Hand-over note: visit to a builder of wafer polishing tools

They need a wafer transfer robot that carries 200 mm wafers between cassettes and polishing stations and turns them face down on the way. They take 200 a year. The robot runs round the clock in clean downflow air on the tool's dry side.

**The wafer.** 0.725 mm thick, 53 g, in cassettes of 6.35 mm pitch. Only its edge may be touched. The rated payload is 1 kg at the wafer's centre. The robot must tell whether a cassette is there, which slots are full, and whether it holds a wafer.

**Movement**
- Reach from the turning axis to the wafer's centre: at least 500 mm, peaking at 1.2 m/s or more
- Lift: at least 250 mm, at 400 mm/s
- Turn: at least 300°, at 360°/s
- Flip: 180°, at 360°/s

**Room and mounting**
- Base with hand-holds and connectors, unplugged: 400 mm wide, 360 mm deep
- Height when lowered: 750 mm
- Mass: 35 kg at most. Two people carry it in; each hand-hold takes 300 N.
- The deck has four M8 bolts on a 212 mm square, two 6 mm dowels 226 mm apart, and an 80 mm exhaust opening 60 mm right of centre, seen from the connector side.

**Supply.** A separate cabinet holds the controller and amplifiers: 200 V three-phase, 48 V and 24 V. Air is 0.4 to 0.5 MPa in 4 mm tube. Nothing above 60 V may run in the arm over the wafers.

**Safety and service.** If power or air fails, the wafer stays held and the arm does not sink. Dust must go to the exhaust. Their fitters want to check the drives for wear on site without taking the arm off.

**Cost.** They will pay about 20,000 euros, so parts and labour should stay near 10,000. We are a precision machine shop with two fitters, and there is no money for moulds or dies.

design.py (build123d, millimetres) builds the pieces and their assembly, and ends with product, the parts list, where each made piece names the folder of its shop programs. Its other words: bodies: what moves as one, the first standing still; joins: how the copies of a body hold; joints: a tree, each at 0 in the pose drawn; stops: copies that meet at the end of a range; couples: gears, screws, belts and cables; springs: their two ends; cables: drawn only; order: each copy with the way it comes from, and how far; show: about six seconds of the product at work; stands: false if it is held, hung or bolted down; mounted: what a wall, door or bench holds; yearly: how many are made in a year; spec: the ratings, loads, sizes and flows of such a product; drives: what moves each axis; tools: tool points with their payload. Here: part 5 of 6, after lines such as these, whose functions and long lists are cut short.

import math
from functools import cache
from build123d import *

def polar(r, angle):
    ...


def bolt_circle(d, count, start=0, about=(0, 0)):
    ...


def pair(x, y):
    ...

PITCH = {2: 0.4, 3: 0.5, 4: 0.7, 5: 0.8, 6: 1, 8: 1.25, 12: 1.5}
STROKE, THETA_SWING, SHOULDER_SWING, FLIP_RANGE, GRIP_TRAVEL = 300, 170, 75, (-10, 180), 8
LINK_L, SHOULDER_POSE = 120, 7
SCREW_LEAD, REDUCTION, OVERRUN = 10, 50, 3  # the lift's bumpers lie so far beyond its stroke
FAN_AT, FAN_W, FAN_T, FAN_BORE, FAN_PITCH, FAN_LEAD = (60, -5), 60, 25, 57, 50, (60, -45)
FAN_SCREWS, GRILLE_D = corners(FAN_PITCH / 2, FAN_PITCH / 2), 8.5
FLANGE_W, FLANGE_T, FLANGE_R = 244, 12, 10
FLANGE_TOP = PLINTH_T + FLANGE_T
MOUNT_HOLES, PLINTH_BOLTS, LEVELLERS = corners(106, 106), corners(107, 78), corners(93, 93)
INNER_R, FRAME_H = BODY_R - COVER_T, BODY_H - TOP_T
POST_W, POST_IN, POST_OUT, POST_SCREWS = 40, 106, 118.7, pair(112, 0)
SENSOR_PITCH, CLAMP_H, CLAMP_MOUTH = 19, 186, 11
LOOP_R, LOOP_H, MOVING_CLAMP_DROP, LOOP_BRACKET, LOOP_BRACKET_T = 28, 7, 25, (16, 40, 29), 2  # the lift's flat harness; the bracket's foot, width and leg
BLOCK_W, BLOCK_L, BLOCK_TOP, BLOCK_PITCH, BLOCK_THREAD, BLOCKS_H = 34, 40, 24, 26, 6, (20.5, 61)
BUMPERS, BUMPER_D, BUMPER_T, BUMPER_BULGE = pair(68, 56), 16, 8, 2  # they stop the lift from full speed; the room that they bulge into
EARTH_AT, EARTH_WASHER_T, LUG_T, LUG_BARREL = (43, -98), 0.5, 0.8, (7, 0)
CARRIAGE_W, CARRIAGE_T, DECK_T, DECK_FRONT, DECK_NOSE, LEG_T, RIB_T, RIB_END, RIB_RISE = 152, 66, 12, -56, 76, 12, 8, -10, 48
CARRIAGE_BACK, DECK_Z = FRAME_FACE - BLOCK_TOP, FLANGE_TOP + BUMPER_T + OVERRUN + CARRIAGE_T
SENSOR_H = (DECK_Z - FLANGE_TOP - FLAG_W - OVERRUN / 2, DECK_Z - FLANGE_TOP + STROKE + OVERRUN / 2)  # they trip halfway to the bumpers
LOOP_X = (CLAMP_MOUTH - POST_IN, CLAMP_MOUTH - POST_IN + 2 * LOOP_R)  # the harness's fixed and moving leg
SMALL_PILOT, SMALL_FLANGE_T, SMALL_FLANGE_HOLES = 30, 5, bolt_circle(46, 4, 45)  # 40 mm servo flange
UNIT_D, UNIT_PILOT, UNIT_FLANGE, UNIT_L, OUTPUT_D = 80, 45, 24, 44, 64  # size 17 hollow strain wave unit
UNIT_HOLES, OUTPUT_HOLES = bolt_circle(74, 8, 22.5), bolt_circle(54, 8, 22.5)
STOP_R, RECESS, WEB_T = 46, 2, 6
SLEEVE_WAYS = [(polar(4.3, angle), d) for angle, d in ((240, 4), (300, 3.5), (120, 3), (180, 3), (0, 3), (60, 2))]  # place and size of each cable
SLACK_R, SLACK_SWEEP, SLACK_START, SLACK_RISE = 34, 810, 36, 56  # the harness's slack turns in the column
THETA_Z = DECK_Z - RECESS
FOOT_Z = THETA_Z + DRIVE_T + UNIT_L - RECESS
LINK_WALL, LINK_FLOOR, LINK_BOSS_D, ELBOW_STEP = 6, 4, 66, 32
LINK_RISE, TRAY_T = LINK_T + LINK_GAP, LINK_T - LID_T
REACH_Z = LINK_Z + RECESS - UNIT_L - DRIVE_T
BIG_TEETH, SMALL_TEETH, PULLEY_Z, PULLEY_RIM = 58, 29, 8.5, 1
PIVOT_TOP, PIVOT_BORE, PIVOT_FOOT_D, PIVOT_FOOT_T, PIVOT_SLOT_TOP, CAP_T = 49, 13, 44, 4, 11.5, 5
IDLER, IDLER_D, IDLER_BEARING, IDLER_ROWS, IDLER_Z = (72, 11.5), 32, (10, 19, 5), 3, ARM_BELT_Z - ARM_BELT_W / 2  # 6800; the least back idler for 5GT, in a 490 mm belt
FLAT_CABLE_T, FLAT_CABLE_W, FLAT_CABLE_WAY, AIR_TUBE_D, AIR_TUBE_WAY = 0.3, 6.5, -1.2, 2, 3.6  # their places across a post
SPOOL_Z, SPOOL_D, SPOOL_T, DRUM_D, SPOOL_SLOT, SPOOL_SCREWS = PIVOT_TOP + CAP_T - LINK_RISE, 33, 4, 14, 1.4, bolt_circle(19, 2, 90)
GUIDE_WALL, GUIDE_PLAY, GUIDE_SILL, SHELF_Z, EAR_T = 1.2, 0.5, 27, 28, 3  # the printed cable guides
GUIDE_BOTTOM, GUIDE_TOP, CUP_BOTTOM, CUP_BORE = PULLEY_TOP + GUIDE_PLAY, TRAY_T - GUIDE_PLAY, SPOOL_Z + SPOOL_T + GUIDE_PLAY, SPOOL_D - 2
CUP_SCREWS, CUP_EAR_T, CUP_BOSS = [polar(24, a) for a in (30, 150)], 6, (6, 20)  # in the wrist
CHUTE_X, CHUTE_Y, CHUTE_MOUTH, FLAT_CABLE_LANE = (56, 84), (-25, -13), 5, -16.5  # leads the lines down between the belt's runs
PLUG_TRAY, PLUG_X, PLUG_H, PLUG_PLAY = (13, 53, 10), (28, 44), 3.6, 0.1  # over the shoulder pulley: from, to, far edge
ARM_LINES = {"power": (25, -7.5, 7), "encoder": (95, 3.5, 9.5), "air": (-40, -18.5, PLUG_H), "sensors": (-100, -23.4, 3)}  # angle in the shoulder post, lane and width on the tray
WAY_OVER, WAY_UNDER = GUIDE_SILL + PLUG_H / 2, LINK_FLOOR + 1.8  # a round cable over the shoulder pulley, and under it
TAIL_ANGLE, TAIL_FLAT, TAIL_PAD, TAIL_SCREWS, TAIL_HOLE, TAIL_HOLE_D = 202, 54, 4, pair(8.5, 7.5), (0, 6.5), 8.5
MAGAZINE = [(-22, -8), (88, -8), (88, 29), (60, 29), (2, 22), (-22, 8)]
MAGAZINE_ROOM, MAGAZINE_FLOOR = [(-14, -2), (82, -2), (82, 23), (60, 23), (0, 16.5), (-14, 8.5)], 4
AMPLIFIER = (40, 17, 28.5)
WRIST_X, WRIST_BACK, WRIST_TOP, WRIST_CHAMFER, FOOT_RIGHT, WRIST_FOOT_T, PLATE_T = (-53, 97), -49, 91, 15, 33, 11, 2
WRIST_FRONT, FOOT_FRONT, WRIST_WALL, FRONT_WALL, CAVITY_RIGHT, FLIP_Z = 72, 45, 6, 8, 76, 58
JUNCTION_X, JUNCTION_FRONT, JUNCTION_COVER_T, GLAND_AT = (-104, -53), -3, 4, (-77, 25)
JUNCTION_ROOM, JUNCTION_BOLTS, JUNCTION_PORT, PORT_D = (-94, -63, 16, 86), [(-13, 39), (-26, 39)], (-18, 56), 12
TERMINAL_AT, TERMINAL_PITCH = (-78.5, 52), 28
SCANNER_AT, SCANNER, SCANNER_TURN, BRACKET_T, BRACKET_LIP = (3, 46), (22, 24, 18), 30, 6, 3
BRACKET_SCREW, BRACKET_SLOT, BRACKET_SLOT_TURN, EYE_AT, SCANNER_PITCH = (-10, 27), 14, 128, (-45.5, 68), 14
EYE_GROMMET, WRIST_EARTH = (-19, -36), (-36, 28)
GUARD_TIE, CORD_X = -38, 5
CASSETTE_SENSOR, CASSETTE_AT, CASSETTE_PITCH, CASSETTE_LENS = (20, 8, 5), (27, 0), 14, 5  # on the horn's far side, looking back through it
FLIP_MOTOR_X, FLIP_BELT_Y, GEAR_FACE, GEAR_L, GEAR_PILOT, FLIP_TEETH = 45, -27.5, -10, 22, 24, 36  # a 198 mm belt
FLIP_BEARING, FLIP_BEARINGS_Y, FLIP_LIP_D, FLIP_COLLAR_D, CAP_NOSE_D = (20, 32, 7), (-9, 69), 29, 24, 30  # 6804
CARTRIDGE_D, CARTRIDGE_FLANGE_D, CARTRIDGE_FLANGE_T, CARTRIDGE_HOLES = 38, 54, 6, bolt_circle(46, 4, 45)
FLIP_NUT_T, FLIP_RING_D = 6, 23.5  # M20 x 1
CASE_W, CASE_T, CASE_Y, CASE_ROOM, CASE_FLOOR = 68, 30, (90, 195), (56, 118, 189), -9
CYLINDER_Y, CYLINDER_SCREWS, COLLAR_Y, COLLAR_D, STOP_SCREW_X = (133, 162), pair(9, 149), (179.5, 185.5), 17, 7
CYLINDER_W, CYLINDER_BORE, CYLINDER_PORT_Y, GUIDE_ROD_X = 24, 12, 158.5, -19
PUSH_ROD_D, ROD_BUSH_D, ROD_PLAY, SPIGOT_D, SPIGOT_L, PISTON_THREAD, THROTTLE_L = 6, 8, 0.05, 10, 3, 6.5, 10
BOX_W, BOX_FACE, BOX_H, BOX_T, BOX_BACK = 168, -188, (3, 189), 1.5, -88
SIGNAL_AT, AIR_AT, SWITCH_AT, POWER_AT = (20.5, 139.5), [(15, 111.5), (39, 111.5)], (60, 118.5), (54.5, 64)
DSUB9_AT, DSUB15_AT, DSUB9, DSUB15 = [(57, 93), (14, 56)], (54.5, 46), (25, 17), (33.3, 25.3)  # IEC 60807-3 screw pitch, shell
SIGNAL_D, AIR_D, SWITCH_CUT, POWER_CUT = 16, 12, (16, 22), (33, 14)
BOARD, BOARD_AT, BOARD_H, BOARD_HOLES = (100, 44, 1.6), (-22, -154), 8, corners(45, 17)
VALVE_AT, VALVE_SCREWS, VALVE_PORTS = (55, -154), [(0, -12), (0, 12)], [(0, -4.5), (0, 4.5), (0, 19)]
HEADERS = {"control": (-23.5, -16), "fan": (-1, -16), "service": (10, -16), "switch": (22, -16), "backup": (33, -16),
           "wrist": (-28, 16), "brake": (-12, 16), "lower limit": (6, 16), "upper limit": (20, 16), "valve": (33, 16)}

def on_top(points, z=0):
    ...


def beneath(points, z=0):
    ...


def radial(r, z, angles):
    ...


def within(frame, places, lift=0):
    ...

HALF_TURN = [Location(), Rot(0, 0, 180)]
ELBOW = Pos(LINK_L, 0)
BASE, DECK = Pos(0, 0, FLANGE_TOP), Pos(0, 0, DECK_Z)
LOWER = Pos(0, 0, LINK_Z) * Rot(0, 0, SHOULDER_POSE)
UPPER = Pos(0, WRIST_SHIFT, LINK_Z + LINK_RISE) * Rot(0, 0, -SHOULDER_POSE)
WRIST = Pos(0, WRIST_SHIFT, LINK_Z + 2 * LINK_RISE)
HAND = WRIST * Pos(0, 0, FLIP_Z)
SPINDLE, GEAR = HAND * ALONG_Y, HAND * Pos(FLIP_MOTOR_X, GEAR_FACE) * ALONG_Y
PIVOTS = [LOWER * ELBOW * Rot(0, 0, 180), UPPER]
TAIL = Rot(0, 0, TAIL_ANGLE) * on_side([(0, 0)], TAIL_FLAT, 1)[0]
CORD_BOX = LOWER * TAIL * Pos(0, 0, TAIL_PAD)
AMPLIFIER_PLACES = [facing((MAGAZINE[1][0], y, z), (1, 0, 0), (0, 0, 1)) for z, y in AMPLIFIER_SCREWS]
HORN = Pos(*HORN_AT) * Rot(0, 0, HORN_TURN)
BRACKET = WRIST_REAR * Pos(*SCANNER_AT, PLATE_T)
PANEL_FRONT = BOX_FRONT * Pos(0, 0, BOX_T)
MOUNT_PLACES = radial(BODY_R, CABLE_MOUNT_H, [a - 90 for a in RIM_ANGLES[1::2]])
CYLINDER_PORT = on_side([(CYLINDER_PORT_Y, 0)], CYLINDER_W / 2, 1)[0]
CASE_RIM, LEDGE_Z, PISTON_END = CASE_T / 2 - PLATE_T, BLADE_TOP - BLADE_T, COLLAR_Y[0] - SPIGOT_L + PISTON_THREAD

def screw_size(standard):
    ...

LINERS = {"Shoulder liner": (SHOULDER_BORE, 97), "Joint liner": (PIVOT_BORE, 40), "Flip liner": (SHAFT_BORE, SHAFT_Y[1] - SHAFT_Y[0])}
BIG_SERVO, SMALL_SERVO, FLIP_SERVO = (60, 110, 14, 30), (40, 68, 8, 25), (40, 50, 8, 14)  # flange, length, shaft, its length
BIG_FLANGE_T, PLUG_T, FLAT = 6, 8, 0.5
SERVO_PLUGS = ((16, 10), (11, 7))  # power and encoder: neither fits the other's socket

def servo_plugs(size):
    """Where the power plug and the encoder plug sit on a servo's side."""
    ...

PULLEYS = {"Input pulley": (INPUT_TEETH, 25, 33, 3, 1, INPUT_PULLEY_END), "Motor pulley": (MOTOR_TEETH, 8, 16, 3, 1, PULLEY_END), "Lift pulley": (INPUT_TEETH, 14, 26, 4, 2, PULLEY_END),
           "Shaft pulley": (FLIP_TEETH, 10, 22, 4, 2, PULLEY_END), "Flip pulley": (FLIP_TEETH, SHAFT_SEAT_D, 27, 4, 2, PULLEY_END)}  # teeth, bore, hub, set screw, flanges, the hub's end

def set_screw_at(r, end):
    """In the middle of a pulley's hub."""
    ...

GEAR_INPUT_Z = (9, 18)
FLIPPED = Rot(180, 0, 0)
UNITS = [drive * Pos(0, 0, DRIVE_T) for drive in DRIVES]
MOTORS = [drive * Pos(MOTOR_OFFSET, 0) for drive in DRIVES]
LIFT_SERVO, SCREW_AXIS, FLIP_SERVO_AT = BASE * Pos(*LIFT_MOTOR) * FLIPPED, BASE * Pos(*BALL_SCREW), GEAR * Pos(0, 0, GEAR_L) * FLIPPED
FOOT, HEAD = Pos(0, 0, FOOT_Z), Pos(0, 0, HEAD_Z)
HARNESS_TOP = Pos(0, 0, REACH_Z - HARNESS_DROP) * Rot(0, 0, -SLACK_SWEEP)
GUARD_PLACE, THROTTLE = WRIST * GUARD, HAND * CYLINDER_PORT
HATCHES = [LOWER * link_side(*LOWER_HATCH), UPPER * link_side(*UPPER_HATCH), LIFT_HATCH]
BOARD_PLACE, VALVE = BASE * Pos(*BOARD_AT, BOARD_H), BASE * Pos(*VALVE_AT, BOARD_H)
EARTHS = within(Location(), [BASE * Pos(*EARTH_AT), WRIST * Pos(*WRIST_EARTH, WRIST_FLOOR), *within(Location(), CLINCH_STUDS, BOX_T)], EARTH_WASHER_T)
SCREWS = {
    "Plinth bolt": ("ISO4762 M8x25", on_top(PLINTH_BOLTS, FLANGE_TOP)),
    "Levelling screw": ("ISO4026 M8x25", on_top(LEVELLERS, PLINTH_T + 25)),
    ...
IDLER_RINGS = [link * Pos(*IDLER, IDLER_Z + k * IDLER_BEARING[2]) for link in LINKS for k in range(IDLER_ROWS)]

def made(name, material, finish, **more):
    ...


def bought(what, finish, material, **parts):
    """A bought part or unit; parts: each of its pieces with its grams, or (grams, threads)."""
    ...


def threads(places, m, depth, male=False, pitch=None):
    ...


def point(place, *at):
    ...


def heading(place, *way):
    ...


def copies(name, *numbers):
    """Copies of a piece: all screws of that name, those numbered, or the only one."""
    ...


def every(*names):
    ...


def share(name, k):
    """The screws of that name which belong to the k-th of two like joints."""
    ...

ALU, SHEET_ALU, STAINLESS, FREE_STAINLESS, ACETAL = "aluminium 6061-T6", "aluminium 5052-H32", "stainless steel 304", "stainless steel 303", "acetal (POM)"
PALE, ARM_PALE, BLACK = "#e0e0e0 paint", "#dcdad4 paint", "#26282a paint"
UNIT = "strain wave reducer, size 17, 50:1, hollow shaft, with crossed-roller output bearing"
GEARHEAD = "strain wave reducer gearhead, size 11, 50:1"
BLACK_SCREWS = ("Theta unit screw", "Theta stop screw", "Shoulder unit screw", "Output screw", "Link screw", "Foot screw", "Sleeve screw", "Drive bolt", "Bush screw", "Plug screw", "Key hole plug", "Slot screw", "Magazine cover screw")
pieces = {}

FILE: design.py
for group in (
    *[made(name, ALU, "aluminium") for name in ("Frame", "Post spacer", "Side post", "Top plate", "Carriage", "Drive housing", "Cable sleeve", "Theta stop", "Column foot", "Column", "Column head", "Column cover", "Shoulder pulley",
                                                "Elbow hub", "Wrist hub", "Elbow pulley", "Post cap", "Joint spacer", "Gear mount", "Flip cartridge", "Flip spacer", "Seal cap", "Grip case")],
    *[made(name, ALU, PALE) for name in ("Plinth", "Wrist housing", "Junction box", "Side cap", "Sensor bracket")],
    *[made(name, SHEET_ALU, PALE) for name in ("Connector box", "Connector panel", "Rating plate", "Wrist lid", "Belt cover", "Side cover", "Junction cover")],
    *[made(name, ALU, ARM_PALE) for name in ("Lower link", "Upper link")],
    *[made(name, SHEET_ALU, ARM_PALE) for name in ("Lower lid", "Upper lid", "Belt hatch")],
    *[made(name, ALU, BLACK) for name in ("Handle", "Cord magazine")],
    made("Base flange", ALU, "aluminium", threads=threads(on_top(LEVELLERS, FLANGE_T), 8, FLANGE_T)),
    made("Magazine cover", SHEET_ALU, "#4a4c4e paint"), made("Cord guard", SHEET_ALU, BLACK),
    made("Cord horn", SHEET_ALU, "aluminium"), made("Grip lid", SHEET_ALU, "aluminium"),
    *[made(name, STAINLESS, "stainless steel") for name in ("Front cover", "Rear cover", "Limit flag", "Blade", "Grip spring")],
    *[made(name, FREE_STAINLESS, "stainless steel") for name in ("Shoulder post", "Joint post", "Idler pin", "Push rod")],
    made("Flip shaft", FREE_STAINLESS, "stainless steel", threads=threads([Pos(0, 0, FLIP_BEARINGS_Y[0] + 1.5)], FLIP_BEARING[0], FLIP_NUT_T + 1.5, True, 1)),
    *[made(name, ACETAL, "#c9b896 plastic") for name in ("Pusher", "Finger", "Rest pad")],
    made("Chassis", "steel DC01", "zinc steel"), made("Shipping strap", "steel DC01", "#b5202a paint"), made("Junction board", "FR4", "green plastic"),
    *[made(name, ALU, "aluminium") for name in ("Labyrinth ring", "Shaft spacer", "Clamp cap")], made("Gap ring", ALU, "aluminium"), made("Blanking plate", SHEET_ALU, PALE),
    *[made(name, STAINLESS, "stainless steel") for name in ("Loop bracket", "Harness bracket")],
    *[made(name, "PA12", "white plastic") for name in ("Lower cable guide", "Upper cable guide", "Wrist cable guide", "Cable spool")],
    *[made(name, ALU, "aluminium") for name in ("Idler roller", "Elbow flange", "Blade root")], made("Wrist flange", SHEET_ALU, "aluminium"), made("Service lid", SHEET_ALU, ARM_PALE),
    *[made(name, FREE_STAINLESS, "stainless steel") for name in ("Taper bush", "Guide rod")],
    {name: {"bought": standard, "finish": "blackened steel" if name in BLACK_SCREWS else "stainless steel"} for name, (standard, _) in SCREWS.items()},
    {name: {"bought": standard} for name, standard in {
        "Levelling nut": "ISO4032 M8", "Lock nut": "ISO4035 M12x1", "Frame dowel": "ISO2338 6x20", "Theta lug": "ISO2338 6x16", "Shoulder stop": "ISO2338 5x12", "Stop nut": "ISO4032 M3",
        "Motor washer": "ISO7089 M3", "Lift motor washer": "ISO7089 M4", "Flip stop": "ISO2338 5x22", "Flip lug": "ISO2338 4x16", "Standoff": "STANDOFF M3x8", "Clinch nut": "CLINCH M4", "Bracket nut": "CLINCH M3",
        "Blanking plate nut": "CLINCH M3", "Earth nut": "ISO4032 M4", "Shoulder dowel": "ISO2338 4x10", "Foot dowel": "ISO2338 4x16", "Post dowel": "ISO2338 3x8", "Cap dowel": "ISO2338 3x10",
        "Hub dowel": "ISO2338 3x10", "Blade dowel": "ISO2338 3x8", "Root dowel": "ISO2338 3x8"}.items()},
    {"Clinch stud": {"bought": "STUD M4x10", "finish": PALE}},  # clinched before painting; its thread and the sheet round it are masked
    {f"{name} {ring}": {"bought": f"BEARING {number}"} for ring in ("inner", "outer")
     for name, number in (("Screw bearing", 6800), ("Shoulder bearing", 6803), ("Joint bearing", 6805), ("Flip bearing", 6804), ("Idler", 6800))},
    {"Gland": {"bought": "GLAND M12", "finish": "black plastic"}},
    bought("profile rail guide, size 15, 384 long, with two short blocks", "steel", "bearing steel 100Cr6", Rail=460, Guide_block=(90, threads(on_top(pair(BLOCK_PITCH / 2, 0), BLOCK_TOP), 4, BLOCK_THREAD))),
    bought("ball screw 16 x 10 with flanged nut", "steel", "bearing steel 100Cr6", Ball_screw=(610, threads([Pos(0, 0, -3)], 12, 8, True, 1)), Ball_nut=200),
    bought("screw support unit FK12 with paired angular-contact bearings", "blackened steel", "steel C45", Support_unit=200, Support_rings=50),
    bought("AC servo motor 200 V 200 W 0.64 N m with 24 V brake and absolute encoder", "black paint", "steel", Lift_motor=1150, Lift_rotor=250),
    bought("AC servo motor 200 V 100 W 0.32 N m, 6000 rpm at most, with absolute encoder", "black paint", "steel", Axis_motor=320, Axis_rotor=80),
    bought("AC servo motor 48 V 30 W 0.095 N m with absolute encoder and short shaft", "black paint", "steel", Flip_motor=240, Flip_rotor=50),
    bought(UNIT, "steel", "alloy steel 42CrMo4", Circular_spline=470, Flexspline=(350, threads(on_top(OUTPUT_HOLES, UNIT_L), 3, 9)), Wave_generator=180),
    bought(GEARHEAD, "steel", "alloy steel 42CrMo4", Gearhead=(100, threads(on_top(SMALL_FLANGE_HOLES, GEAR_L), 4, GEAR_L)), Gear_output=45,
           Gear_input=(30, threads(radial(12.7, sum(GEAR_INPUT_Z) / 2, [0]), 3, 8.7))),
    *[bought(f"timing pulley 3GT, {teeth} teeth, bore {bore}", "aluminium", ALU, **{name: (round(teeth**2 / 40), threads(set_screw_at(hub / 2, end), m, (hub - bore) / 2))})
      for name, (teeth, bore, hub, m, _, end) in PULLEYS.items()],
    *[bought(f"timing belt {length}-3GT-9", "black rubber", "rubber CR", **{name: round(length / 45)}) for name, length in (("Lift belt", 432), ("Drive belt", 141), ("Flip belt", 198))],
    bought("timing belt 490-5GT-15", "black rubber", "rubber CR", Arm_belt=29),
    bought("parallel key DIN 6885 A 5 x 5 x 14", "steel", "steel C45", Motor_key=2.5), bought("parallel key DIN 6885 A 3 x 3 x 14", "steel", "steel C45", Shaft_key=0.9),
    bought("thin bearing lock nut M20 x 1, 24 across flats", "stainless steel", STAINLESS, Flip_nut=(9, threads([Pos(0, 0, FLIP_NUT_T)], FLIP_BEARING[0], FLIP_NUT_T, pitch=1))),
    bought(f"urethane bumper {BUMPER_D} x {BUMPER_T}, 90 Shore A, with M4 stud", "black rubber", "TPU", Bumper=(3, threads([Location()], 4, 6, True))),
    bought("self-adhesive nylon washer 5.5 x 11 x 2", "white plastic", "PA6", Strap_pad=0.2),
    bought("grommet 6 x 3", "black rubber", "rubber EPDM", Lid_grommet=0.2),
    bought("grommet 5.5 x 2.5", "black rubber", "rubber EPDM", Scanner_grommet=0.2), bought("cable sleeve 8.5 x 6.6 x 14", "black rubber", "rubber EPDM", Tail_grommet=0.5),
    *[bought(f"cable liner, PTFE tube {d} x {d - 1}, {length:g} long", "white plastic", "PTFE", **{name: round(length / 23, 1)}) for name, (d, length) in LINERS.items()],
    bought("serrated lock washer DIN 6798 A 4.3", "zinc steel", "spring steel", Earth_lock_washer=0.2), bought("crimp ring terminal M4, right-angled, tinned", "nickel", "copper", Earth_lug=1),
    bought("cable sleeve 12 x 9.6", "black rubber", "rubber EPDM", Lead_sleeve=0.4),
    bought("slit six-way cable insert 15 x 12", "black rubber", "rubber EPDM", Harness_grip=1.5), bought("slit six-way grommet 15 x 1.5", "black rubber", "rubber EPDM", Harness_grommet=1.3),
    bought("cable tie 2.5 x 100", "black plastic", "PA6", Cable_tie=0.3),
    bought("slot photo sensor 24 V", "black plastic", "PBT-GF30", Limit_sensor=3), bought("flat cable clamp 35 x 4", "white plastic", "PA6", Harness_clamp=6),
    bought("cable tie mount M4", "white plastic", "PA6", Cable_mount=(1.5, threads([Location()], 4, 10))),
    bought("sensor amplifier 24 V 1 W, 5 channels, with spring terminals, a flat-cable socket and two M3 inserts", "black plastic", "PA6", Sensor_amplifier=(25, threads(within(Location(), AMPLIFIER_PLACES, MAGAZINE_ROOM[1][0] - MAGAZINE[1][0]), 3, 5))),
    bought("flat diffuse photo sensor 24 V, 0.3 m", "grey plastic", "PBT-GF30", Cassette_sensor=3),
    bought("fan 60 x 60 x 25, 24 V 2.6 W, 11 l/s, with stall signal and four M4 inserts", "black plastic", "PBT-GF30", Exhaust_fan=(70, threads(on_top(FAN_SCREWS, FAN_T), 4, FAN_T))),
    bought("flat latching plug and socket, 4 ways, 60 V 2 A, keyed, 7 wide", "red plastic", "PBT-GF30", Flip_power_plug=0.5),
    bought("flat latching plug and socket, 8 ways, 30 V 1 A, keyed, 9.5 wide", "white plastic", "PBT-GF30", Flip_encoder_plug=0.7),
    bought("barbed union with lock sleeves, for 2 mm tube", "nickel", "brass C360", Tube_union=1),
    bought("meter-out speed controller M3, swivel elbow, for 2 mm tube", "nickel", "brass C360", Speed_controller=(3, threads([Location()], 3, 3.5, True))),
    bought("3/2 solenoid valve 24 V 0.5 W with push-in ports", "grey plastic", "PBT-GF30", Grip_valve=25), bought("terminal block, 8 ways, with a flat-cable socket", "green plastic", "PA6", Terminal_block=8),
    bought("low-friction air cylinder, bore 12, stroke 8, fed on the rod side and vented behind, with a 24 V position sensor that resolves 0.05 mm", "aluminium", ALU,
           Grip_cylinder=(28, threads([CYLINDER_PORT], 3, 4.5)), Grip_piston=(7, threads([Pos(0, 0, PISTON_END)], 4, PISTON_THREAD, True))),
    bought("dry plain bush 6 x 8 x 6", "white plastic", "acetal (POM)", Rod_bush=0.2),
    bought("laser wafer mapping sensor 24 V, class 1, with two M3 inserts", "#8c8680 plastic", "PC", Mapping_scanner=(25, threads(beneath(pair(SCANNER_PITCH / 2, 0)), 3, 6))),
    bought("through-beam photo receiver M6, 24 V, 0.8 m", "black plastic", "PBT-GF30", Station_sensor=(4, threads([Location()], 6, 16, True))),
    bought("circular panel socket M16, 19 ways, 60 V 1 A, keyed", "black plastic", "PBT-GF30", Encoder_socket=(18, threads([Location()], SIGNAL_D, 14, True, 1))),
    bought("panel nut M16 x 1", "nickel", "brass C360", Socket_nut=(3, threads([Pos(0, 0, 3)], SIGNAL_D, 3, pitch=1))),
    bought("bulkhead push-in fitting for 4 mm tube", "dark grey plastic", "PBT-GF30", Air_fitting=(8, threads([Location()], AIR_D, 16, True, 1))),
    bought("panel nut M12 x 1", "nickel", "brass C360", Fitting_nut=(2, threads([Pos(0, 0, 4)], AIR_D, 4, pitch=1))),
    bought("momentary rocker switch 24 V 6 A, snap-in", "dark grey plastic", "PA6", Brake_switch=7), bought("motor power socket, 16 ways, 250 V 5 A, keyed, snap-in", "#26332e plastic", "PBT-GF30 V0", Power_socket=12),
    bought("D-sub socket, 9 ways", "nickel", "steel", Small_socket=(7, threads(on_top(pair(DSUB9[0] / 2, 0), -BOX_T), 3, 5))),
    bought("D-sub socket, high density, 26 ways", "nickel", "steel", Control_socket=(9, threads(on_top(pair(DSUB15[0] / 2, 0), -BOX_T), 3, 5))),
    bought("D-sub jack screw M3", "nickel", "brass C360", Jack_screw=(1, threads([Location()], 3, 6, True))),
):
    pieces.update(group)


UNIT_SCREWS = {1: "Theta unit screw", 2: "Shoulder unit screw"}


def fixed_drive(k):
    return ("Drive housing", k), ("Axis motor", k), ("Circular spline", k), ("Drive belt", k), share("Drive bolt", k), ("Motor washer", 2 * k - 1, 2 * k), share("Motor screw", k), UNIT_SCREWS[k], share("Sleeve screw", k)


def rings(name, ring, k):
    count = IDLER_ROWS if name == "Idler" else 2
    return (f"{name} {ring}", *range((k - 1) * count + 1, k * count + 1))


def link_parts(k):
    return (*[(name, k) for name in ("Joint post", "Post dowel", "Cap dowel", "Post spacer", "Joint liner", "Arm belt", "Idler pin", "Idler screw", "Tension screw", "Belt hatch", "Labyrinth ring", "Cable spool")],
            share("Post screw", k), share("Spool screw", k), share("Cap screw", k), share("Guide screw", k), rings("Joint bearing", "inner", k), rings("Idler", "inner", k))


def hub_parts(k):
    return rings("Joint bearing", "outer", k), ("Joint spacer", k), ("Hub dowel", k)


bodies = {
    "base": ["Plinth-1"],
    "lift screw": every("Ball screw", "Support rings", "Lock nut", "Screw bearing inner", ("Shaft pulley", 1), ("Shaft pulley screw", 1), ("Shaft key", 1)),
    "lift rotor": every("Lift rotor", "Lift pulley", "Lift pulley screw", "Motor key"),
    "carriage": every("Carriage", ("Guide block", 1, 2, 3, 4), "Block screw", "Ball nut", "Nut screw", "Limit flag", "Flag screw", "Cable sleeve", "Harness grip", "Theta stop", "Theta stop screw",
                      "Loop bracket", "Loop bracket screw", ("Harness clamp", 2), ("Sensor screw", 7, 8), *fixed_drive(1)),
    "column": every("Column", "Column foot", "Column head", "Column screw", "Column cover", "Column cover screw", "Theta lug", ("Flexspline", 1), "Output screw", "Foot screw", "Foot dowel", "Shoulder post", ("Shoulder dowel", 1, 2), "Shoulder pulley",
                    "Taper bush", "Bush screw", "Shoulder bearing inner", "Shoulder liner", "Shoulder stop", "Harness bracket", "Harness bracket screw", "Harness grommet", *fixed_drive(2)),
    **{f"{axis} input": every(("Wave generator", k), ("Input pulley", k), ("Input pulley screw", k)) for k, axis in ((1, "theta"), (2, "shoulder"))},
    **{f"{axis} rotor": every(("Axis rotor", k), ("Motor pulley", k), ("Motor pulley screw", k)) for k, axis in ((1, "theta"), (2, "shoulder"))},
    "lower link": every("Lower link", "Lower lid", "Lower lid screw", "Key hole plug", ("Flexspline", 2), "Link screw", "Shoulder bearing outer", "Elbow pulley", ("Hatch screw", 1, 2), *link_parts(1), "Cord magazine",
                        "Magazine screw", "Magazine cover", "Magazine cover screw", "Sensor amplifier", "Amplifier screw", "Tail grommet", "Lower cable guide",
                        "Service lid", "Service lid screw", "Flip power plug", "Flip encoder plug", "Tube union"),
    "upper link": every("Upper link", "Upper lid", "Upper lid screw", "Elbow hub", "Elbow flange", "Elbow screw", "Post cap", ("Hatch screw", 3), "Upper strap screw", "Plug screw", "Upper cable guide", *link_parts(2), *hub_parts(1)),
    "lower idler": every(("Idler roller", 1), rings("Idler", "outer", 1)),
    "upper idler": every(("Idler roller", 2), rings("Idler", "outer", 2)),
    "wrist": every("Wrist housing", "Wrist hub", "Wrist screw", ("Earth lock washer", 2), ("Earth lug", 2), ("Earth stud", 2), *hub_parts(2), "Wrist lid", "Wrist lid screw", "Lid grommet", "Bracket nut", "Scanner grommet", "Belt cover", "Belt cover screw", "Side cover", "Side cover screw", "Junction box",
                   "Junction bolt", "Lead sleeve", "Terminal block", "Terminal screw", "Junction cover", "Junction cover screw", "Gland", "Side cap", "Side cap screw", "Sensor bracket", "Slot screw", "Bracket screw",
                   "Mapping scanner", "Scanner screw", "Station sensor", "Gear mount", "Mount screw", "Gearhead", "Gearhead screw", "Flip motor", "Flip motor screw", "Flip belt", "Flip cartridge",
                   rings("Flip bearing", "outer", 1), "Flip spacer", "Seal cap", "Cartridge screw", ("Flip stop", 1, 2), "Wrist flange", "Wrist flange screw", "Wrist cable guide", "Cup screw",
                   "Cord guard", "Guard screw", "Cable tie", "Cord horn", "Horn screw", "Cassette sensor", "Cassette sensor screw"),
    "flip gear": every("Gear output", ("Shaft pulley", 2), ("Shaft pulley screw", 2), ("Shaft key", 2)),
    "flip rotor": every("Flip rotor", "Gear input", "Gear input screw"),
    "hand": every("Flip shaft", "Flip liner", "Flip pulley", "Flip pulley screw", rings("Flip bearing", "inner", 1), "Shaft spacer", "Flip nut", "Grip case", "Flip lug", "Clamp cap", "Clamp screw", "Grip lid", "Grip lid screw", "Grip cylinder", "Cylinder screw",
                  "Speed controller", "Grip spring", ("Rod bush", 1, 2), "Stop screw", "Stop nut", "Blade root", "Root screw", ("Root dowel", 1, 2),
                  "Blade", "Blade screw", "Blade levelling screw", ("Blade dowel", 1, 2), ("Finger", 1, 2), ("Rest pad", 1, 2), "Finger screw"),
    "pusher": every("Grip piston", "Push rod", "Guide rod", "Pusher", "Pusher screw"),
    "strap": every("Shipping strap", "Strap pad"),
    "strap screw": every("Lower strap screw"),
}


def joint(name, kind, on, moves, place, limits=None, **more):
    return {"name": name, "type": kind, "on": on, "moves": moves, "at": point(place), "axis": heading(place), **({"range": list(limits)} if limits else {}), **more}


REACH = (-SHOULDER_SWING - SHOULDER_POSE, SHOULDER_SWING - SHOULDER_POSE)
UNSCREWED, STOWED, STRAP_SWING = 20 * 360, 90, 277
joints = [
    joint("lift", "slide", "base", "carriage", DECK, (-OVERRUN, STROKE + OVERRUN)),  # the controller keeps to the stroke
    joint("theta", "hinge", "carriage", "column", FOOT, (-THETA_SWING, THETA_SWING)),
    joint("shoulder", "hinge", "column", "lower link", LOWER, REACH, after={"strap": STOWED}),
    joint("elbow", "hinge", "lower link", "upper link", UPPER * ELBOW, [-2 * a for a in REACH[::-1]]),
    joint("wrist pivot", "hinge", "upper link", "wrist", WRIST, REACH),
    joint("flip", "hinge", "wrist", "hand", SPINDLE, FLIP_RANGE),
    joint("grip", "slide", "hand", "pusher", SPINDLE * Pos(0, 0, COLLAR_Y[0]), (-GRIP_TRAVEL, 0)),
    *[joint(name, "hinge", on, name, place) for name, on, place in (
        ("lift screw", "base", SCREW_AXIS), ("lift rotor", "base", LIFT_SERVO * FLIPPED), ("theta input", "carriage", UNITS[0]), ("theta rotor", "carriage", MOTORS[0]),
        ("shoulder input", "column", UNITS[1]), ("shoulder rotor", "column", MOTORS[1]), ("lower idler", "lower link", IDLER_RINGS[0]), ("upper idler", "upper link", IDLER_RINGS[IDLER_ROWS]),
        ("flip gear", "wrist", GEAR), ("flip rotor", "wrist", GEAR))],
    joint("strap screw", "screw", "lower link", "strap screw", SCREWS["Lower strap screw"][1][0], (0, UNSCREWED), pitch=PITCH[5], comes_out=True),
    joint("strap", "hinge", "upper link", "strap", SCREWS["Upper strap screw"][1][0], (0, STRAP_SWING), after={"strap screw": UNSCREWED}, holds_by=["Shipping strap-1", "Upper strap screw-1"]),
]
couples = [
    {"follows": "lift screw", "drive": "lift", "ratio": -360 / SCREW_LEAD, "between": ["Ball screw-1", "Ball nut-1"], "unit": True},
    {"follows": "lift rotor", "drive": "lift screw", "between": ["Lift pulley-1", "Shaft pulley-1"], "belt": "Lift belt-1"},
    *[couple for k, axis in ((1, "theta"), (2, "shoulder")) for couple in (
        {"follows": f"{axis} input", "drive": axis, "ratio": -REDUCTION, "between": [f"Wave generator-{k}", f"Flexspline-{k}"], "unit": True},
        {"follows": f"{axis} rotor", "drive": f"{axis} input", "between": [f"Motor pulley-{k}", f"Input pulley-{k}"], "belt": f"Drive belt-{k}"})],
    # Each arm belt runs round a pulley that is fast to the body before its link, so the joint turns against that link.
    {"follows": "elbow", "drive": "shoulder", "ratio": -BIG_TEETH / SMALL_TEETH, "between": ["Elbow hub-1", "Shoulder pulley-1"], "belt": "Arm belt-1"},
    {"follows": "wrist pivot", "drive": "elbow", "ratio": -SMALL_TEETH / BIG_TEETH, "between": ["Wrist hub-1", "Elbow pulley-1"], "belt": "Arm belt-2"},
    {"follows": "flip gear", "drive": "flip", "between": ["Shaft pulley-2", "Flip pulley-1"], "belt": "Flip belt-1"},
    {"follows": "flip rotor", "drive": "flip gear", "ratio": -REDUCTION, "between": ["Gear input-1", "Gear output-1"], "unit": True},
]
joins = [
    *[[copy, into, "press"] for into, parts in (
        ("Frame-1", [("Frame dowel", 1, 2)]), ("Top plate-1", ["Screw bearing outer"]), ("Chassis-1", [("Standoff", 1, 2, 3, 4, 5, 6), ("Clinch nut", 3, 4, 5, 6, 7, 8)]),
        ("Connector box-1", [("Clinch nut", 1, 2), ("Blanking plate nut", 1, 2), ("Clinch stud", 1)]), ("Connector panel-1", [("Clinch stud", 2)]), ("Cable sleeve-1", ["Harness grip"]),
        ("Column foot-1", ["Theta lug"]), ("Column-1", ["Foot dowel"]), ("Column head-1", ["Shoulder stop"]),
        ("Lower link-1", ["Shoulder bearing outer", "Tail grommet"]), ("Shoulder post-1", ["Shoulder liner", ("Shoulder dowel", 1, 2)]),
        *[(f"Joint post-{k}", [("Joint liner", k), ("Post dowel", k), ("Cap dowel", k)]) for k in (1, 2)],
        ("Elbow pulley-1", [("Joint liner", 1)]), ("Post cap-1", [("Joint liner", 2)]), ("Elbow hub-1", [rings("Joint bearing", "outer", 1), ("Hub dowel", 1), "Elbow flange"]),
        ("Wrist hub-1", [rings("Joint bearing", "outer", 2), ("Hub dowel", 2)]), *[(f"Idler {part}-{k}", [rings("Idler", ring, k)]) for part, ring in (("pin", "inner"), ("roller", "outer")) for k in (1, 2)],
        ("Cord magazine-1", ["Tail grommet"]), ("Belt cover-1", ["Bracket nut", "Scanner grommet"]), ("Wrist housing-1", [("Flip stop", 1, 2), "Lead sleeve"]),
        ("Flip shaft-1", [("Flip bearing inner", 2), "Flip liner"]), ("Grip case-1", ["Flip lug", ("Rod bush", 1, 2), ("Root dowel", 1, 2)]), ("Blade root-1", [("Blade dowel", 1, 2)])) for copy in every(*parts)],
    ["Rating plate-1", "Connector box-1", "glue"], ["Strap pad-1", "Shipping strap-1", "glue"], ["Brake switch-1", "Connector panel-1", "snap"], ["Power socket-1", "Connector panel-1", "snap"],
    ["Labyrinth ring-1", "Lower lid-1", "glue"], ["Labyrinth ring-2", "Upper lid-1", "glue"], ["Lid grommet-1", "Wrist lid-1", "snap"], ["Cable tie-1", "Cord guard-1", "tie"],
    ["Harness grommet-1", "Harness bracket-1", "snap"], ["Taper bush-1", "Shoulder post-1", "clamp"],
]


def cable(d, *runs, finish="black rubber"):
    """A cable through runs of (body, frame, corner, ...); a corner's fourth number is its bend's radius, else a little over three diameters."""
    corners = [(body, (frame * Pos(at[:3])).position, *(at[3:] or [3.2 * d])) for body, frame, *points in runs for at in points]
    ways = [(q[1] - p[1]).normalized() for p, q in zip(corners, corners[1:])]
    through = [(*corners[0][:2], ways[0])]
    for (body, corner, radius), before, after in zip(corners[1:], ways, ways[1:]):
        turn = math.radians(before.get_angle(after))
        if turn < 0.02:
            through.append((body, corner, after))
            continue
        leg, sag = radius * math.tan(turn / 2), radius / math.cos(turn / 2) - radius
        through += [(body, corner - before * leg, before), (body, corner + (after - before).normalized() * sag, (before + after).normalized()), (body, corner + after * leg, after)]
    through.append((*corners[-1][:2], ways[-1]))
    through = [point for point, following in zip(through, through[1:]) if (following[1] - point[1]).length > min(1, d / 2)] + through[-1:]
    return {"d": d, "finish": finish, "through": [[body, [round(v, 2) for v in at], [round(v, 4) for v in way]] for body, at, way in through]}


def from_panel(at, behind, clear=20):
    return "base", PANEL_FRONT, (*at, -behind), (*at, -behind - clear)


def from_board(header, high, pin=0):
    return "base", BOARD_PLACE * Pos(pin, 0), (*HEADERS[header], BOARD[2]), (*HEADERS[header], high)


def from_valve(port, high):
    return "base", VALVE, (*VALVE_PORTS[port], 20), (*VALVE_PORTS[port], high)


def back(run):
    return (*run[:2], *run[:1:-1])


def to_plug(body, place, size, k, clear, *before):
    x, y, z = servo_plugs(size)[k]
    return body, place, *[(x + u, y + PLUG_T / 2 + clear, w) for u, w in before], (x, y + PLUG_T / 2 + clear, z), (x, y + PLUG_T / 2, z)


def turns(radii, start, sweep, heights):
    """The corners of a clockwise coil, one at about every 45 degrees, between two radii and two heights."""
    steps, corners = round(sweep / 45), []
    for k in range(steps):
        share = (k + 0.5) / steps
        r, z = (a + share * (b - a) for a, b in (radii, heights))
        corners.append((*polar(r / math.cos(math.radians(sweep / steps / 2)), start - share * sweep), z, *[0.8 * r] * (1 < k < steps - 2)))
    return corners


def lift_loop(k):
    """Out of the box and up the left side; from clamp to clamp the lines are bonded into a flat harness, which hangs in a U that rolls with the carriage."""
    riser, y, low, high = polar(100, 2.4 * k - 140), 4.2 * k - 14.7, 80 + 6 * k, CLAMP_H + 34 + 4.2 * k
    return (("base", BASE, (-44, -132, low), (*riser, low), (*riser, high), (LOOP_X[0], y, high), (LOOP_X[0], y, CLAMP_H), (LOOP_X[0], y, LOOP_H, LOOP_R)),
            ("carriage", Location(), (LOOP_X[1], y, FLANGE_TOP + LOOP_H, LOOP_R), (LOOP_X[1], y, UNDER_DECK)))


def up_the_column(k):
    """Up the hollow reducer and round the slack turns, which wind and unwind with theta, to the grommet under the reach drive."""
    at, start = SLEEVE_WAYS[k][0], FOOT_Z + SLACK_START
    coil = turns((SLACK_R, SLACK_R), math.degrees(math.atan2(at[1], at[0])), SLACK_SWEEP, (start, start + SLACK_RISE))
    return (("carriage", Location(), (*at, UNDER_DECK), (*at, THETA_Z), (*at, FOOT_Z + RECESS + WEB_T), (*at, start), *coil[:9]), ("column", Location(), *coil[9:]),
            ("column", HARNESS_TOP, (*at, -16), (*at, 5)))


def from_the_base(k, source):
    return source, *lift_loop(k + 2), *up_the_column(k)


def to_reach_motor(k, rise, *before):
    return ("column", HARNESS_TOP, (*SLEEVE_WAYS[k][0], rise)), to_plug("column", REACH_PLUGS, SMALL_SERVO, k, 14 - 2 * k, *before)


def up_the_shoulder(line):
    """Loose up the shoulder post, and over the pulley to its cradle."""
    angle, lane, _ = ARM_LINES[line]
    at = polar(2.8, angle)
    return ("column", Pos(0, 0, REACH_Z), (*at, -8), (*at, 10)), ("lower link", LOWER, (*at, WAY_OVER), (PLUG_X[0] - 6, lane, WAY_OVER), (PLUG_X[0], lane, WAY_OVER))


def clock_spring(joint, inside, radii, leaves, full_turns, z):
    """Along a link's floor, up its post and round the spool: the inner end stays with the post, the outer goes with the next body, which it leaves at an angle."""
    (inner, outer), frame, start = (("lower link", "upper link"), ("upper link", "wrist"))[joint], (UPPER * ELBOW, WRIST)[joint], (180 + 2 * SHOULDER_POSE, -SHOULDER_POSE)[joint] - 20
    coil = turns(radii, start, (start - leaves) % 360 + 360 * full_turns, (z, z))
    return (inner, PIVOTS[joint], *inside), (inner, frame, *coil[:len(coil) // 2]), (outer, frame, *coil[len(coil) // 2:])


def flat_way(k):
    """A flat cable from the lower link's floor into the wrist, taped down for a quarter turn at each end of a coil. Each spool's 2.6 turns can open to 1.9 and close to 3.3; the elbow asks for 2.2 to 3.05."""
    layer, y, edge = FLAT_LAYERS[k], FLAT_CABLE_WAY, CUP_BOTTOM + FLAT_CABLE_W / 2 - 0.25
    floor, sill, radii = LINK_FLOOR + 0.6 + layer, GUIDE_SILL + 0.55 + layer, (DRUM_D / 2 + 1 + layer, 13.2 + layer)
    inside = (PIVOT_FOOT_D / 2 + 3, y, floor, 2), (layer, y, floor, 4), (layer, y + layer, LINK_RISE + edge, 2), (radii[0] + 0.4, y + layer, LINK_RISE + edge)
    return (*clock_spring(0, inside, radii, -65, 2, edge),
            ("upper link", UPPER, (LINK_L + 3, -14.7, edge), (LINK_L + 3, -14.7, sill), (LINK_L - 6, FLAT_CABLE_LANE, sill), (CHUTE_X[1] - 3, FLAT_CABLE_LANE, sill, 3),
             (CHUTE_X[0] + 6, FLAT_CABLE_LANE - 3, floor, 3), (CHUTE_X[0] - 2, FLAT_CABLE_LANE - 3, floor, 2)),
            *clock_spring(1, inside, radii, 105, 2, edge), ("wrist", WRIST, (layer, 14.2, edge), (layer, CUP_BOSS[1] + 3, edge, 2)))


def from_plug(line, k):
    """Folded across the tray, and down the chute."""
    lane, sill, floor, fold_x = ARM_LINES[line][1], GUIDE_SILL + 0.55 + FLAT_LAYERS[k], LINK_FLOOR + 0.6 + FLAT_LAYERS[k], PLUG_TRAY[1] - 4
    return ("lower link", LOWER, (PLUG_X[1], lane, WAY_OVER), (fold_x, lane, sill), (fold_x, FLAT_CABLE_LANE, sill), (CHUTE_X[0] + 3, FLAT_CABLE_LANE, sill, 3),
            (CHUTE_X[1] - 6, FLAT_CABLE_LANE, floor, 3), (CHUTE_X[1] + 2, FLAT_CABLE_LANE, floor, 2))


def air_way():
    """The tube from its union into the wrist; it winds above the flat cables."""
    floor, top, y, lane = LINK_FLOOR + 1.1, SHELF_Z + 1.1, AIR_TUBE_WAY, CHUTE_Y[0] + 1.5
    inside = (PIVOT_FOOT_D / 2 + 4, y, floor), (-2.5, y, floor), (-2.5, y, LINK_RISE + top), (13.5, y, LINK_RISE + top)
    return (("lower link", LOWER, (PLUG_X[1], ARM_LINES["air"][1], WAY_OVER), (48, ARM_LINES["air"][1], WAY_OVER), (54, -20.8, WAY_OVER), (62, -20.8, WAY_OVER), (79, -20.8, floor), (88, -20.8, floor)),
            *clock_spring(0, inside, (12.5, 21.5), -60, 2, top), ("upper link", UPPER, (LINK_L, lane, top), (80, lane, top), (61, -14.4, floor), (52, -14.4, floor)),
            *clock_spring(1, inside, (12.5, 14.3), -90, 1, top))


def to_amplifier(side):
    """Along the lower link's floor, where it is taped down, and out through the tail."""
    x, round_the_boss = 1.55 * side, [(*polar(40, TAIL_ANGLE + side * a), WAY_UNDER) for a in (180, 150, 120, 90, 60, 33)[side + 1:]]
    return (("lower link", LOWER, *round_the_boss), ("lower link", LOWER * TAIL, (x, TAIL_HOLE[1], -16), (x, TAIL_HOLE[1], 0)),
            ("lower link", CORD_BOX, (x, TAIL_HOLE[1], 19 - 3 * side), (MAGAZINE_ROOM[1][0] - AMPLIFIER[0], TAIL_HOLE[1], 19 - 3 * side)))

def to_terminals(y, z):
    return (WRIST_X[0] + 17, JUNCTION_PORT[0] + y, JUNCTION_PORT[1] + z), (TERMINAL_AT[0] + 7, JUNCTION_PORT[0] + y, JUNCTION_PORT[1] + z)


def flip_lead(k):
    plug, gap = GEAR_FACE + GEAR_L - servo_plugs(FLIP_SERVO)[k][2], CARTRIDGE_D / 2 + 3
    top = FLIP_Z + servo_plugs(FLIP_SERVO)[k][1]
    return "wrist", WRIST, (gap, plug, 26, 3), (gap, plug, top, 3), (FLIP_MOTOR_X - SERVO_PLUGS[k][0] / 2, plug, top)


TUBE, EARTH_WIRE, UNDER_DECK = "clear", "green and yellow rubber", DECK_Z - DECK_T - 4.5
SIGNAL_PINS, POWER_PINS = [*bolt_circle(7, 4, 45, SIGNAL_AT), SIGNAL_AT], [(POWER_AT[0] + 6 * k, POWER_AT[1]) for k in range(-2, 3)]
FLAT_LAYERS = (-0.35, 0, 0.35)  # flip power, flip encoder, sensors
THETA_PLUGS, REACH_PLUGS = (motor * HALF_TURN[1] for motor in MOTORS)
POWER_PLUG_Z, ENCODER_PLUG_Z = (z for _, _, z in servo_plugs(SMALL_SERVO))

# Supply rails, all from the controller's cabinet, whose breakers protect them:
#   200 V three-phase from three servo amplifiers, by the wide socket (5 A a pin, with protective earth): lift 1.6 A (4.8 A peak), theta and reach 0.9 A (2.7 A) each.
#   48 V three-phase from the flip's amplifier, by the same socket: 1 A (held to 1.5 A). Nothing beyond the column carries more than 48 V.
#   5 V 0.5 A for the four absolute encoders, by the round socket; the junction board's 3.6 V cell keeps their turn count, behind a diode and a resistor.
#   24 V 1 A, fused on the junction board, by the 26-way socket: brake 0.3 A, fan 0.11 A, valve 0.02 A, sensors 0.25 A.
# Each motor has a power cable (three phases and earth) from its amplifier and an encoder cable (3 pairs) to its amplifier's feedback input.
# Base, connector box and panel are each earthed at a stud, carriage and column through their motors' earth cores, and the wrist by a lead from the flip motor's earth core.
# The lift's brake is let off by the controller's brake output, or for service by the rocker switch, which is live only while the pendant's enabling switch is held.
# Both come by the board and the brake lead; a Zener diode on the board lets the coil's current die in some 10 ms.
# The two limit sensors and the fan's stall signal go to the controller's inputs by the board. The fan draws more from the body than the column displaces (3.9 l/s), and blows it down into the tool's exhaust.
# Scanner, station sensor, cassette sensor and the cylinder's position sensor go by the terminal block, the hollow joints and the sensor amplifier to its digital inputs.
# The position sensor has two taught windows, open and wafer held; an empty grip, 1.5 mm further on, lies in neither.
# The grip valve hangs on a digital output. The pendant's stop button and enabling switch, on the lower 9-way socket, have two channels each, wired straight to the 26-way socket:
# the controller's safety relay compares them, and drops the amplifiers' two contactors and the brake output.
# Air, 0.4 to 0.5 MPa: left fitting, valve, speed controller, cylinder; with the valve off the cylinder vents through the speed controller and the right fitting, and the spring grips.
# The only plugs for 200 V are the wide socket and the three servos' own power plugs, which fit nothing else; the harness has no joint between them.
# The reach motor is plugged in, and the arm's four lines are drawn up the shoulder post, before the reach drive is lowered into the column. These lines are torsion-rated.
# They end in the lower link: flip power and flip encoder in plugs of different width, ways and colour, the air in a union, the sensors at their amplifier.
cables = [
    cable(4, from_panel(POWER_PINS[3], 16), to_plug("base", LIFT_SERVO, BIG_SERVO, 0, 22)),
    cable(3.5, from_panel(SIGNAL_PINS[3], 14), to_plug("base", LIFT_SERVO, BIG_SERVO, 1, 14)),
    cable(3, from_board("brake", 36), ("base", LIFT_SERVO, (-8, 34, -44.5))),
    cable(3.5, from_panel(SIGNAL_PINS[0], 14), *lift_loop(0), ("carriage", THETA_PLUGS, (-9, 42, UNDER_DECK - THETA_Z), (-9, 42, ENCODER_PLUG_Z), (-5, 28, ENCODER_PLUG_Z))),
    cable(4, from_panel(POWER_PINS[2], 16), *lift_loop(1), ("carriage", THETA_PLUGS, (1, 27, UNDER_DECK - THETA_Z), (-4, 24, POWER_PLUG_Z + 5))),
    cable(4, *from_the_base(0, from_panel(POWER_PINS[1], 16)), *to_reach_motor(0, 34, (30, -32))),
    cable(3.5, *from_the_base(1, from_panel(SIGNAL_PINS[1], 14)), *to_reach_motor(1, 16, (25, -58))),
    cable(3, *from_the_base(2, from_panel(POWER_PINS[0], 16)), *up_the_shoulder("power")),
    cable(3, *from_the_base(3, from_panel(SIGNAL_PINS[2], 14)), *up_the_shoulder("encoder")),
    cable(3, *from_the_base(4, from_board("wrist", 60)), *up_the_shoulder("sensors"),
          ("lower link", LOWER, *[(x, ARM_LINES["sensors"][1], z) for x, z in ((70, WAY_OVER), (70, WAY_UNDER), (50, WAY_UNDER))]), *to_amplifier(1)),
    cable(AIR_TUBE_D, *from_the_base(5, from_valve(2, 60)), *up_the_shoulder("air"), finish=TUBE),
    *[cable(FLAT_CABLE_T, from_plug(line, k), *flat_way(k), flip_lead(k), finish="white plastic") for k, line in enumerate(("power", "encoder"))],
    cable(FLAT_CABLE_T, *[back(run) for run in to_amplifier(-1)[::-1]], ("lower link", LOWER, (56, -6, LINK_FLOOR + 1), (86, -6, LINK_FLOOR + 1)), *flat_way(2),
          ("wrist", WRIST, (-8, 24, 33), (-36, 0, 33), *to_terminals(1.8, -1.8)), finish="white plastic"),
    cable(AIR_TUBE_D, *air_way(), ("wrist", WRIST, (-24, -14, SHELF_Z + 1.1), (-24, -14, FLIP_Z), (-22, -42, FLIP_Z), (0, -42, FLIP_Z)),
          ("hand", HAND, (0, CASE_Y[0], 0), (0, CASE_ROOM[1] + 2, 0)), ("hand", THROTTLE, (CYLINDER_Y[0] - 2 - CYLINDER_PORT_Y, 0, THROTTLE_L / 2), (-THROTTLE_L, 0, THROTTLE_L / 2)), finish=TUBE),
    cable(3, ("wrist", WRIST, (GLAND_AT[0], -18, TERMINAL_AT[1] - 10), (GLAND_AT[0], -18, GLAND_AT[1]), (GLAND_AT[0], -84, GLAND_AT[1]), (-57, -84, GLAND_AT[1] + 3), (-58, -74, -2)),
          ("wrist", GUARD_PLACE, (CORD_X + 3, -16, 12), (CORD_X, -28, 1.5), (CORD_X, -43, 1.5), (CORD_X, -50, 4.7)),
          ("wrist", GUARD_PLACE * HORN, (5, 7.5, 4.7), (17, 14, -2.5), (CASSETTE_AT[0], CASSETTE_SENSOR[1] / 2, -2.5))),
    cable(4, from_panel(AIR_AT[0], 16, 15), back(from_valve(0, 70)), finish=TUBE),
    cable(4, from_panel(AIR_AT[1], 16, 24), back(from_valve(1, 80)), finish=TUBE),
    cable(4, from_panel(DSUB15_AT, 6.5, 14), back(from_board("control", 38))),
    cable(3, from_panel(DSUB9_AT[1], 6.5, 10), back(from_panel((DSUB15_AT[0] - 8, DSUB15_AT[1]), 6.5, 10))),
    cable(3, from_panel(DSUB9_AT[0], 6.5, 14), back(from_board("service", 70))),
    cable(2.5, from_panel(SWITCH_AT, 16, 10), back(from_board("switch", 85))),
    cable(2, from_panel(SIGNAL_PINS[4], 14, 12), back(from_board("backup", 30))),
    *[cable(1.2, from_board("fan", 23, 2 * k), ("base", BASE * Pos(1.5 * k, 0), (40, -130, 31), (63, -78, 31), (*FAN_LEAD, 31), (*FAN_LEAD, -24), (FAN_AT[0], FAN_AT[1] - FAN_W / 2, -24)), finish=colour)
      for k, colour in enumerate(("red rubber", "yellow rubber", "black rubber"), -1)],
    *[cable(1.2, from_board("valve", 22 + 2 * k, 2 * k - 1), ("base", VALVE, (-16, -19.5, 22 + 2 * k), (-6, -19.5, 22 + 2 * k)), finish=colour) for k, colour in enumerate(("red rubber", "black rubber"))],
    cable(2.5, from_panel(POWER_PINS[4], 16), ("base", EARTHS[0], (*LUG_BARREL, 62), (*LUG_BARREL, 9)), finish=EARTH_WIRE),
    *[cable(2.5, from_panel(POWER_PINS[4], 16, 10 + 3 * k), ("base", lug, (*LUG_BARREL, 24 + 3 * k), (*LUG_BARREL, 9)), finish=EARTH_WIRE) for k, lug in enumerate(EARTHS[:1:-1])],
    cable(1.6, ("wrist", WRIST, flip_lead(0)[-1], (WRIST_EARTH[0] + LUG_BARREL[0], WRIST_EARTH[1], flip_lead(0)[-1][2])), ("wrist", EARTHS[1], (*LUG_BARREL, 9)), finish=EARTH_WIRE),
    *[cable(2, from_board(header, 30 + 5 * k), ("base", BASE, (42, -132, 38 + 5 * k), (66 + 3 * k, -74, 38 + 5 * k), *[(69, -74, h - 20)] * k, (POST_IN - 1.5, -30, h), (POST_IN - 1.5, -12.7, h)))
      for k, (header, h) in enumerate(zip(("lower limit", "upper limit"), SENSOR_H))],
    cable(2.5, ("wrist", WRIST, (SCANNER_AT[0], WRIST_BACK - PLATE_T - BRACKET_T, SCANNER_AT[1]), (SCANNER_AT[0], -39, SCANNER_AT[1]), (-32, -38, SCANNER_AT[1]), *to_terminals(-2.3, -1.8))),
    cable(2.5, ("wrist", BRACKET, (*EYE_AT, BRACKET_T + 3), (*EYE_AT, BRACKET_T + 13)), ("wrist", WRIST, (-26, -70, 102), (*EYE_GROMMET, 101), (*EYE_GROMMET, 70), *to_terminals(-1.5, 2.3))),
    cable(2.5, ("hand", HAND, (0, CYLINDER_Y[0] + 3, 10.5), (-6, CYLINDER_Y[0] - 2, 10), (-6, CASE_ROOM[1] + 7, 4), (-2, CASE_ROOM[1] + 1, 2.5), (-2, CASE_Y[0], 2.5)),
          ("wrist", WRIST, (-2, -41, FLIP_Z + 2.5), (-26, -40, FLIP_Z + 8), *to_terminals(2.6, 2))),
]

# ---------------------------------------------------------------- order of assembly; cables and tubes are threaded as their ways are built, and are no steps of it
UP, DOWN, NEAR, FAR, LEFT, RIGHT = [0, 0, 1], [0, 0, -1], [0, -1, 0], [0, 1, 0], [-1, 0, 0], [1, 0, 0]


def first(*names):
    return {"put": every(*names)}


def put(way, travel, *names):
    return {"put": every(*names), "from": way, "travel": travel}


def drive_in(*names):
    """A step for each direction in which these screws go in."""
    ways = {}
    for copy in every(*names):
        name, _, k = copy.rpartition("-")
        standard, places = SCREWS[name]
        ways.setdefault((*heading(places[int(k) - 1]), screw_size(standard)[2]), []).append(copy)
    return [{"put": group, "from": list(way), "travel": length + 8} for (*way, length), group in ways.items()]


def bench(name, way, travel, *steps):
    """A group that is built aside, and then put in."""
    return [{"group": name, "steps": list(steps)}, {"put": [f"@{name}"], "from": way, "travel": travel}]


def belt_on(name, k=1):
    return {"put": copies(name, k), "in_place": "wound"}  # an endless belt is laid slack round its pulleys as they go on, and then tensioned


def pulley_on(name, k, way, key=None):
    return [*([put(LEFT, 8, key)] if key else []), put(way, 30, (name, k)), *drive_in((f"{name} screw", k))]


def earthed(k):
    way = heading(EARTHS[k - 1])
    return [put(way, 12, ("Earth lock washer", k)), put(way, 12, ("Earth lug", k)), *(drive_in(("Earth stud", k)) if k < 3 else [put(way, 12, ("Earth nut", k - 2))])]


def bearing(name, k):
    return (f"{name} inner", k), (f"{name} outer", k)


def rotary_drive(k, *tube):
    """The motor goes in last, with the belt held open through the housing's window."""
    return [first(("Drive housing", k)), *tube, *drive_in(share("Sleeve screw", k)),
            *bench(f"unit {k}", UP, 110, first(("Circular spline", k), ("Flexspline", k), ("Wave generator", k)), *pulley_on("Input pulley", k, DOWN)), *drive_in(UNIT_SCREWS[k]),
            *bench(f"motor {k}", DOWN, 40, first(("Axis motor", k), ("Axis rotor", k)), *pulley_on("Motor pulley", k, UP)), belt_on("Drive belt", k),
            put(DOWN, 10, ("Motor washer", 2 * k - 1, 2 * k)), *drive_in(share("Motor screw", k))]


def link_inside(k):
    return [*bench(f"post {k}", UP, 50, first(("Joint post", k)), put(DOWN, 10, ("Post dowel", k)), put(UP, 10, ("Cap dowel", k))), *drive_in(share("Post screw", k)),
            *bench(f"idler {k}", UP, 35, first(("Idler pin", k)),
                   *bench(f"roller {k}", UP, 20, first(("Idler roller", k)), *[put(DOWN, 20, *bearing("Idler", row)) for row in rings("Idler", "inner", k)[:0:-1]])), *drive_in(("Idler screw", k), ("Tension screw", k))]


def link_closed(k, hub, flange, link, *plugs):
    return [*bench(f"hub {k}", UP, 50, first(hub), *flange, put(UP, 35, *bearing("Joint bearing", 2 * k - 1)), put(UP, 25, ("Joint spacer", k), ("Post spacer", k)), put(UP, 15, *bearing("Joint bearing", 2 * k)),
                   put(UP, 10, ("Hub dowel", k))),
            belt_on("Arm belt", k), put(UP, 35, f"{link} cable guide"), *drive_in(share("Guide screw", k)), *plugs,
            *bench(f"lid {k}", UP, 30, first(f"{link} lid"), put(UP, 8, ("Labyrinth ring", k))), *drive_in(f"{link} lid screw"), put(heading(HATCHES[k - 1]), 10, ("Belt hatch", k))]


def post_capped(k, cap, travel):
    return [put(UP, travel, cap), *drive_in(share("Cap screw", k)), put(UP, travel + 20, ("Joint liner", k)), put(UP, travel, ("Cable spool", k)), *drive_in(share("Spool screw", k))]


order = [
    first("Base flange"), put(UP, 15, ("Bumper", 1, 2)), put(DOWN, 10, "Exhaust fan"), *drive_in("Fan screw"),
    *bench("frame", UP, 20, first("Frame"), put(DOWN, 15, ("Frame dowel", 1, 2))),
    *bench("right post", UP, 20, first(("Side post", 1)), put(RIGHT, 10, ("Handle", 1)), put(LEFT, 10, ("Limit sensor", 1, 2)), *drive_in(("Handle screw", 1, 2), ("Sensor screw", 1, 2, 3, 4))),
    *bench("left post", UP, 20, first(("Side post", 2)), put(LEFT, 10, ("Handle", 2)), put(RIGHT, 10, "Harness clamp"), *drive_in(("Handle screw", 3, 4), ("Sensor screw", 5, 6))),
    *drive_in("Frame screw"),
    put(NEAR, 20, ("Rail", 1, 2)), *drive_in("Rail screw"), put(UP, FRAME_H, ("Guide block", 1, 3)), put(UP, FRAME_H, ("Guide block", 2, 4)),
    put(UP, 20, "Support unit", "Support rings"), *drive_in("Support screw"),
    *bench("turret", UP, 430, first("Carriage"), put(RIGHT, 10, "Limit flag"), *drive_in("Flag screw"), put(DOWN, 370, "Ball screw", "Ball nut"), *drive_in("Nut screw"),
           {"group": "theta drive", "steps": [*rotary_drive(1, put(UP, 110, "Cable sleeve")), put(UP, 25, "Theta stop"), *drive_in("Theta stop screw"), put(DOWN, 20, "Harness grip")]},
           {"put": ["@theta drive"], "path": [[0, 0, 6], [0, -120, 0]]}, *drive_in(share("Drive bolt", 1)),
           *bench("column", UP, 100, first("Column"), put(DOWN, 100, "Foot dowel"), *bench("foot", DOWN, 100, first("Column foot"), put(DOWN, 15, "Theta lug")), *drive_in("Foot screw")), *drive_in("Output screw"),
           *bench("reach drive", UP, 150, *rotary_drive(2, *bench("shoulder post", UP, 110, first("Shoulder post"), put(DOWN, 12, ("Shoulder dowel", 1, 2)), put(UP, 100, "Shoulder liner"))),
                  put(UP, 75, "Column head"), *drive_in(share("Drive bolt", 2)), put(UP, 35, "Shoulder stop"),
                  *bench("harness bracket", DOWN, 20, first("Harness bracket"), put(DOWN, 10, "Harness grommet")), *drive_in("Harness bracket screw")),
           *drive_in("Column screw"), put(NEAR, 10, "Column cover"), *drive_in("Column cover screw")),
    *[{**step, "travel": 130} for step in drive_in("Block screw")],
    *bench("loop bracket", NEAR, 100, first("Loop bracket"), put(RIGHT, 10, ("Harness clamp", 2)), *drive_in(("Sensor screw", 7, 8))), *drive_in("Loop bracket screw"),
    put(DOWN, 30, "Lock nut"), *pulley_on("Shaft pulley", 1, DOWN, ("Shaft key", 1)),
    *bench("lift motor", UP, 40, first("Lift motor", "Lift rotor"), *pulley_on("Lift pulley", 1, DOWN, "Motor key")), put(UP, 10, ("Lift motor washer", 1, 2, 3, 4)), *drive_in("Lift motor screw"), belt_on("Lift belt"),
    *earthed(1),
    *bench("top", UP, 70, first("Top plate"), put(DOWN, 15, ("Bumper", 3, 4)), put(DOWN, 10, *bearing("Screw bearing", 1))), *drive_in("Top plate screw"),
    put(UP, 60, "Gap ring"), *drive_in("Gap ring screw"),
    *bench("front", NEAR, 130, first("Front cover"), *[put(heading(p, 0, 0, -1), 10, ("Cable mount", k + 1)) for k, p in enumerate(MOUNT_PLACES)], *drive_in("Cable mount screw")),
    put(FAR, 130, "Rear cover"), *drive_in("Cover screw"),
    put(DOWN, 30, "Plinth"), *drive_in("Plinth bolt", "Levelling screw"), put(UP, 20, ("Levelling nut", 1, 2, 3, 4)), put(FAR, 10, ("Belt hatch", 3)), *drive_in(("Hatch screw", 4, 5)),
    *bench("chassis", NEAR, 40, first("Chassis"), put(FAR, 6, ("Clinch nut", 3, 4)), put(LEFT, 6, ("Clinch nut", 5, 6)), put(RIGHT, 6, ("Clinch nut", 7, 8)),
           put(DOWN, 12, ("Standoff", 1, 2, 3, 4, 5, 6)), put(UP, 15, "Junction board", "Grip valve"), *drive_in("Board screw", "Valve screw")), *drive_in("Chassis screw"),
    *bench("box", NEAR, 110, first("Connector box"), put(FAR, 8, ("Clinch nut", 1, 2)), put(RIGHT, 8, ("Blanking plate nut", 1, 2)), put(NEAR, 12, ("Clinch stud", 1)), put(NEAR, 5, "Rating plate"),
           put(LEFT, 8, "Blanking plate"), *drive_in("Blanking plate screw"), *earthed(3)), *drive_in("Box screw"),
    *bench("panel", NEAR, 25, first("Connector panel"), put(NEAR, 12, ("Clinch stud", 2)), *earthed(4), put(NEAR, 20, "Encoder socket", ("Air fitting", 1, 2), "Brake switch", "Power socket"),
           put(FAR, 20, "Socket nut", ("Fitting nut", 1, 2), ("Small socket", 1, 2), "Control socket"), put(NEAR, 10, ("Jack screw", 1, 2, 3, 4, 5, 6))), *drive_in("Panel screw"),
    *bench("lower link", UP, 30, first("Lower link"), put(DOWN, 12, *bearing("Shoulder bearing", 1)), *link_inside(1),
           *bench("magazine", heading(CORD_BOX), 10, first("Cord magazine"), put(heading(CORD_BOX), 35, "Sensor amplifier"), *drive_in("Amplifier screw")),
           *drive_in("Magazine screw"), put(heading(CORD_BOX), 50, "Tail grommet"), put(heading(CORD_BOX), 8, "Magazine cover"), *drive_in("Magazine cover screw")),
    *drive_in("Link screw"), put(UP, 30, "Shoulder pulley"), put(UP, 30, "Taper bush"), *drive_in("Bush screw"),
    *link_closed(1, "Elbow hub", [put(DOWN, 8, "Elbow flange")], "Lower", put(UP, 8, "Flip power plug", "Flip encoder plug", "Tube union")),
    put(UP, 8, "Service lid"), *drive_in("Service lid screw", ("Hatch screw", 1, 2), "Key hole plug"),
    *bench("upper link", UP, 20, first("Upper link"), *link_inside(2), *drive_in("Plug screw")), *drive_in("Elbow screw"), *post_capped(1, "Elbow pulley", 35),
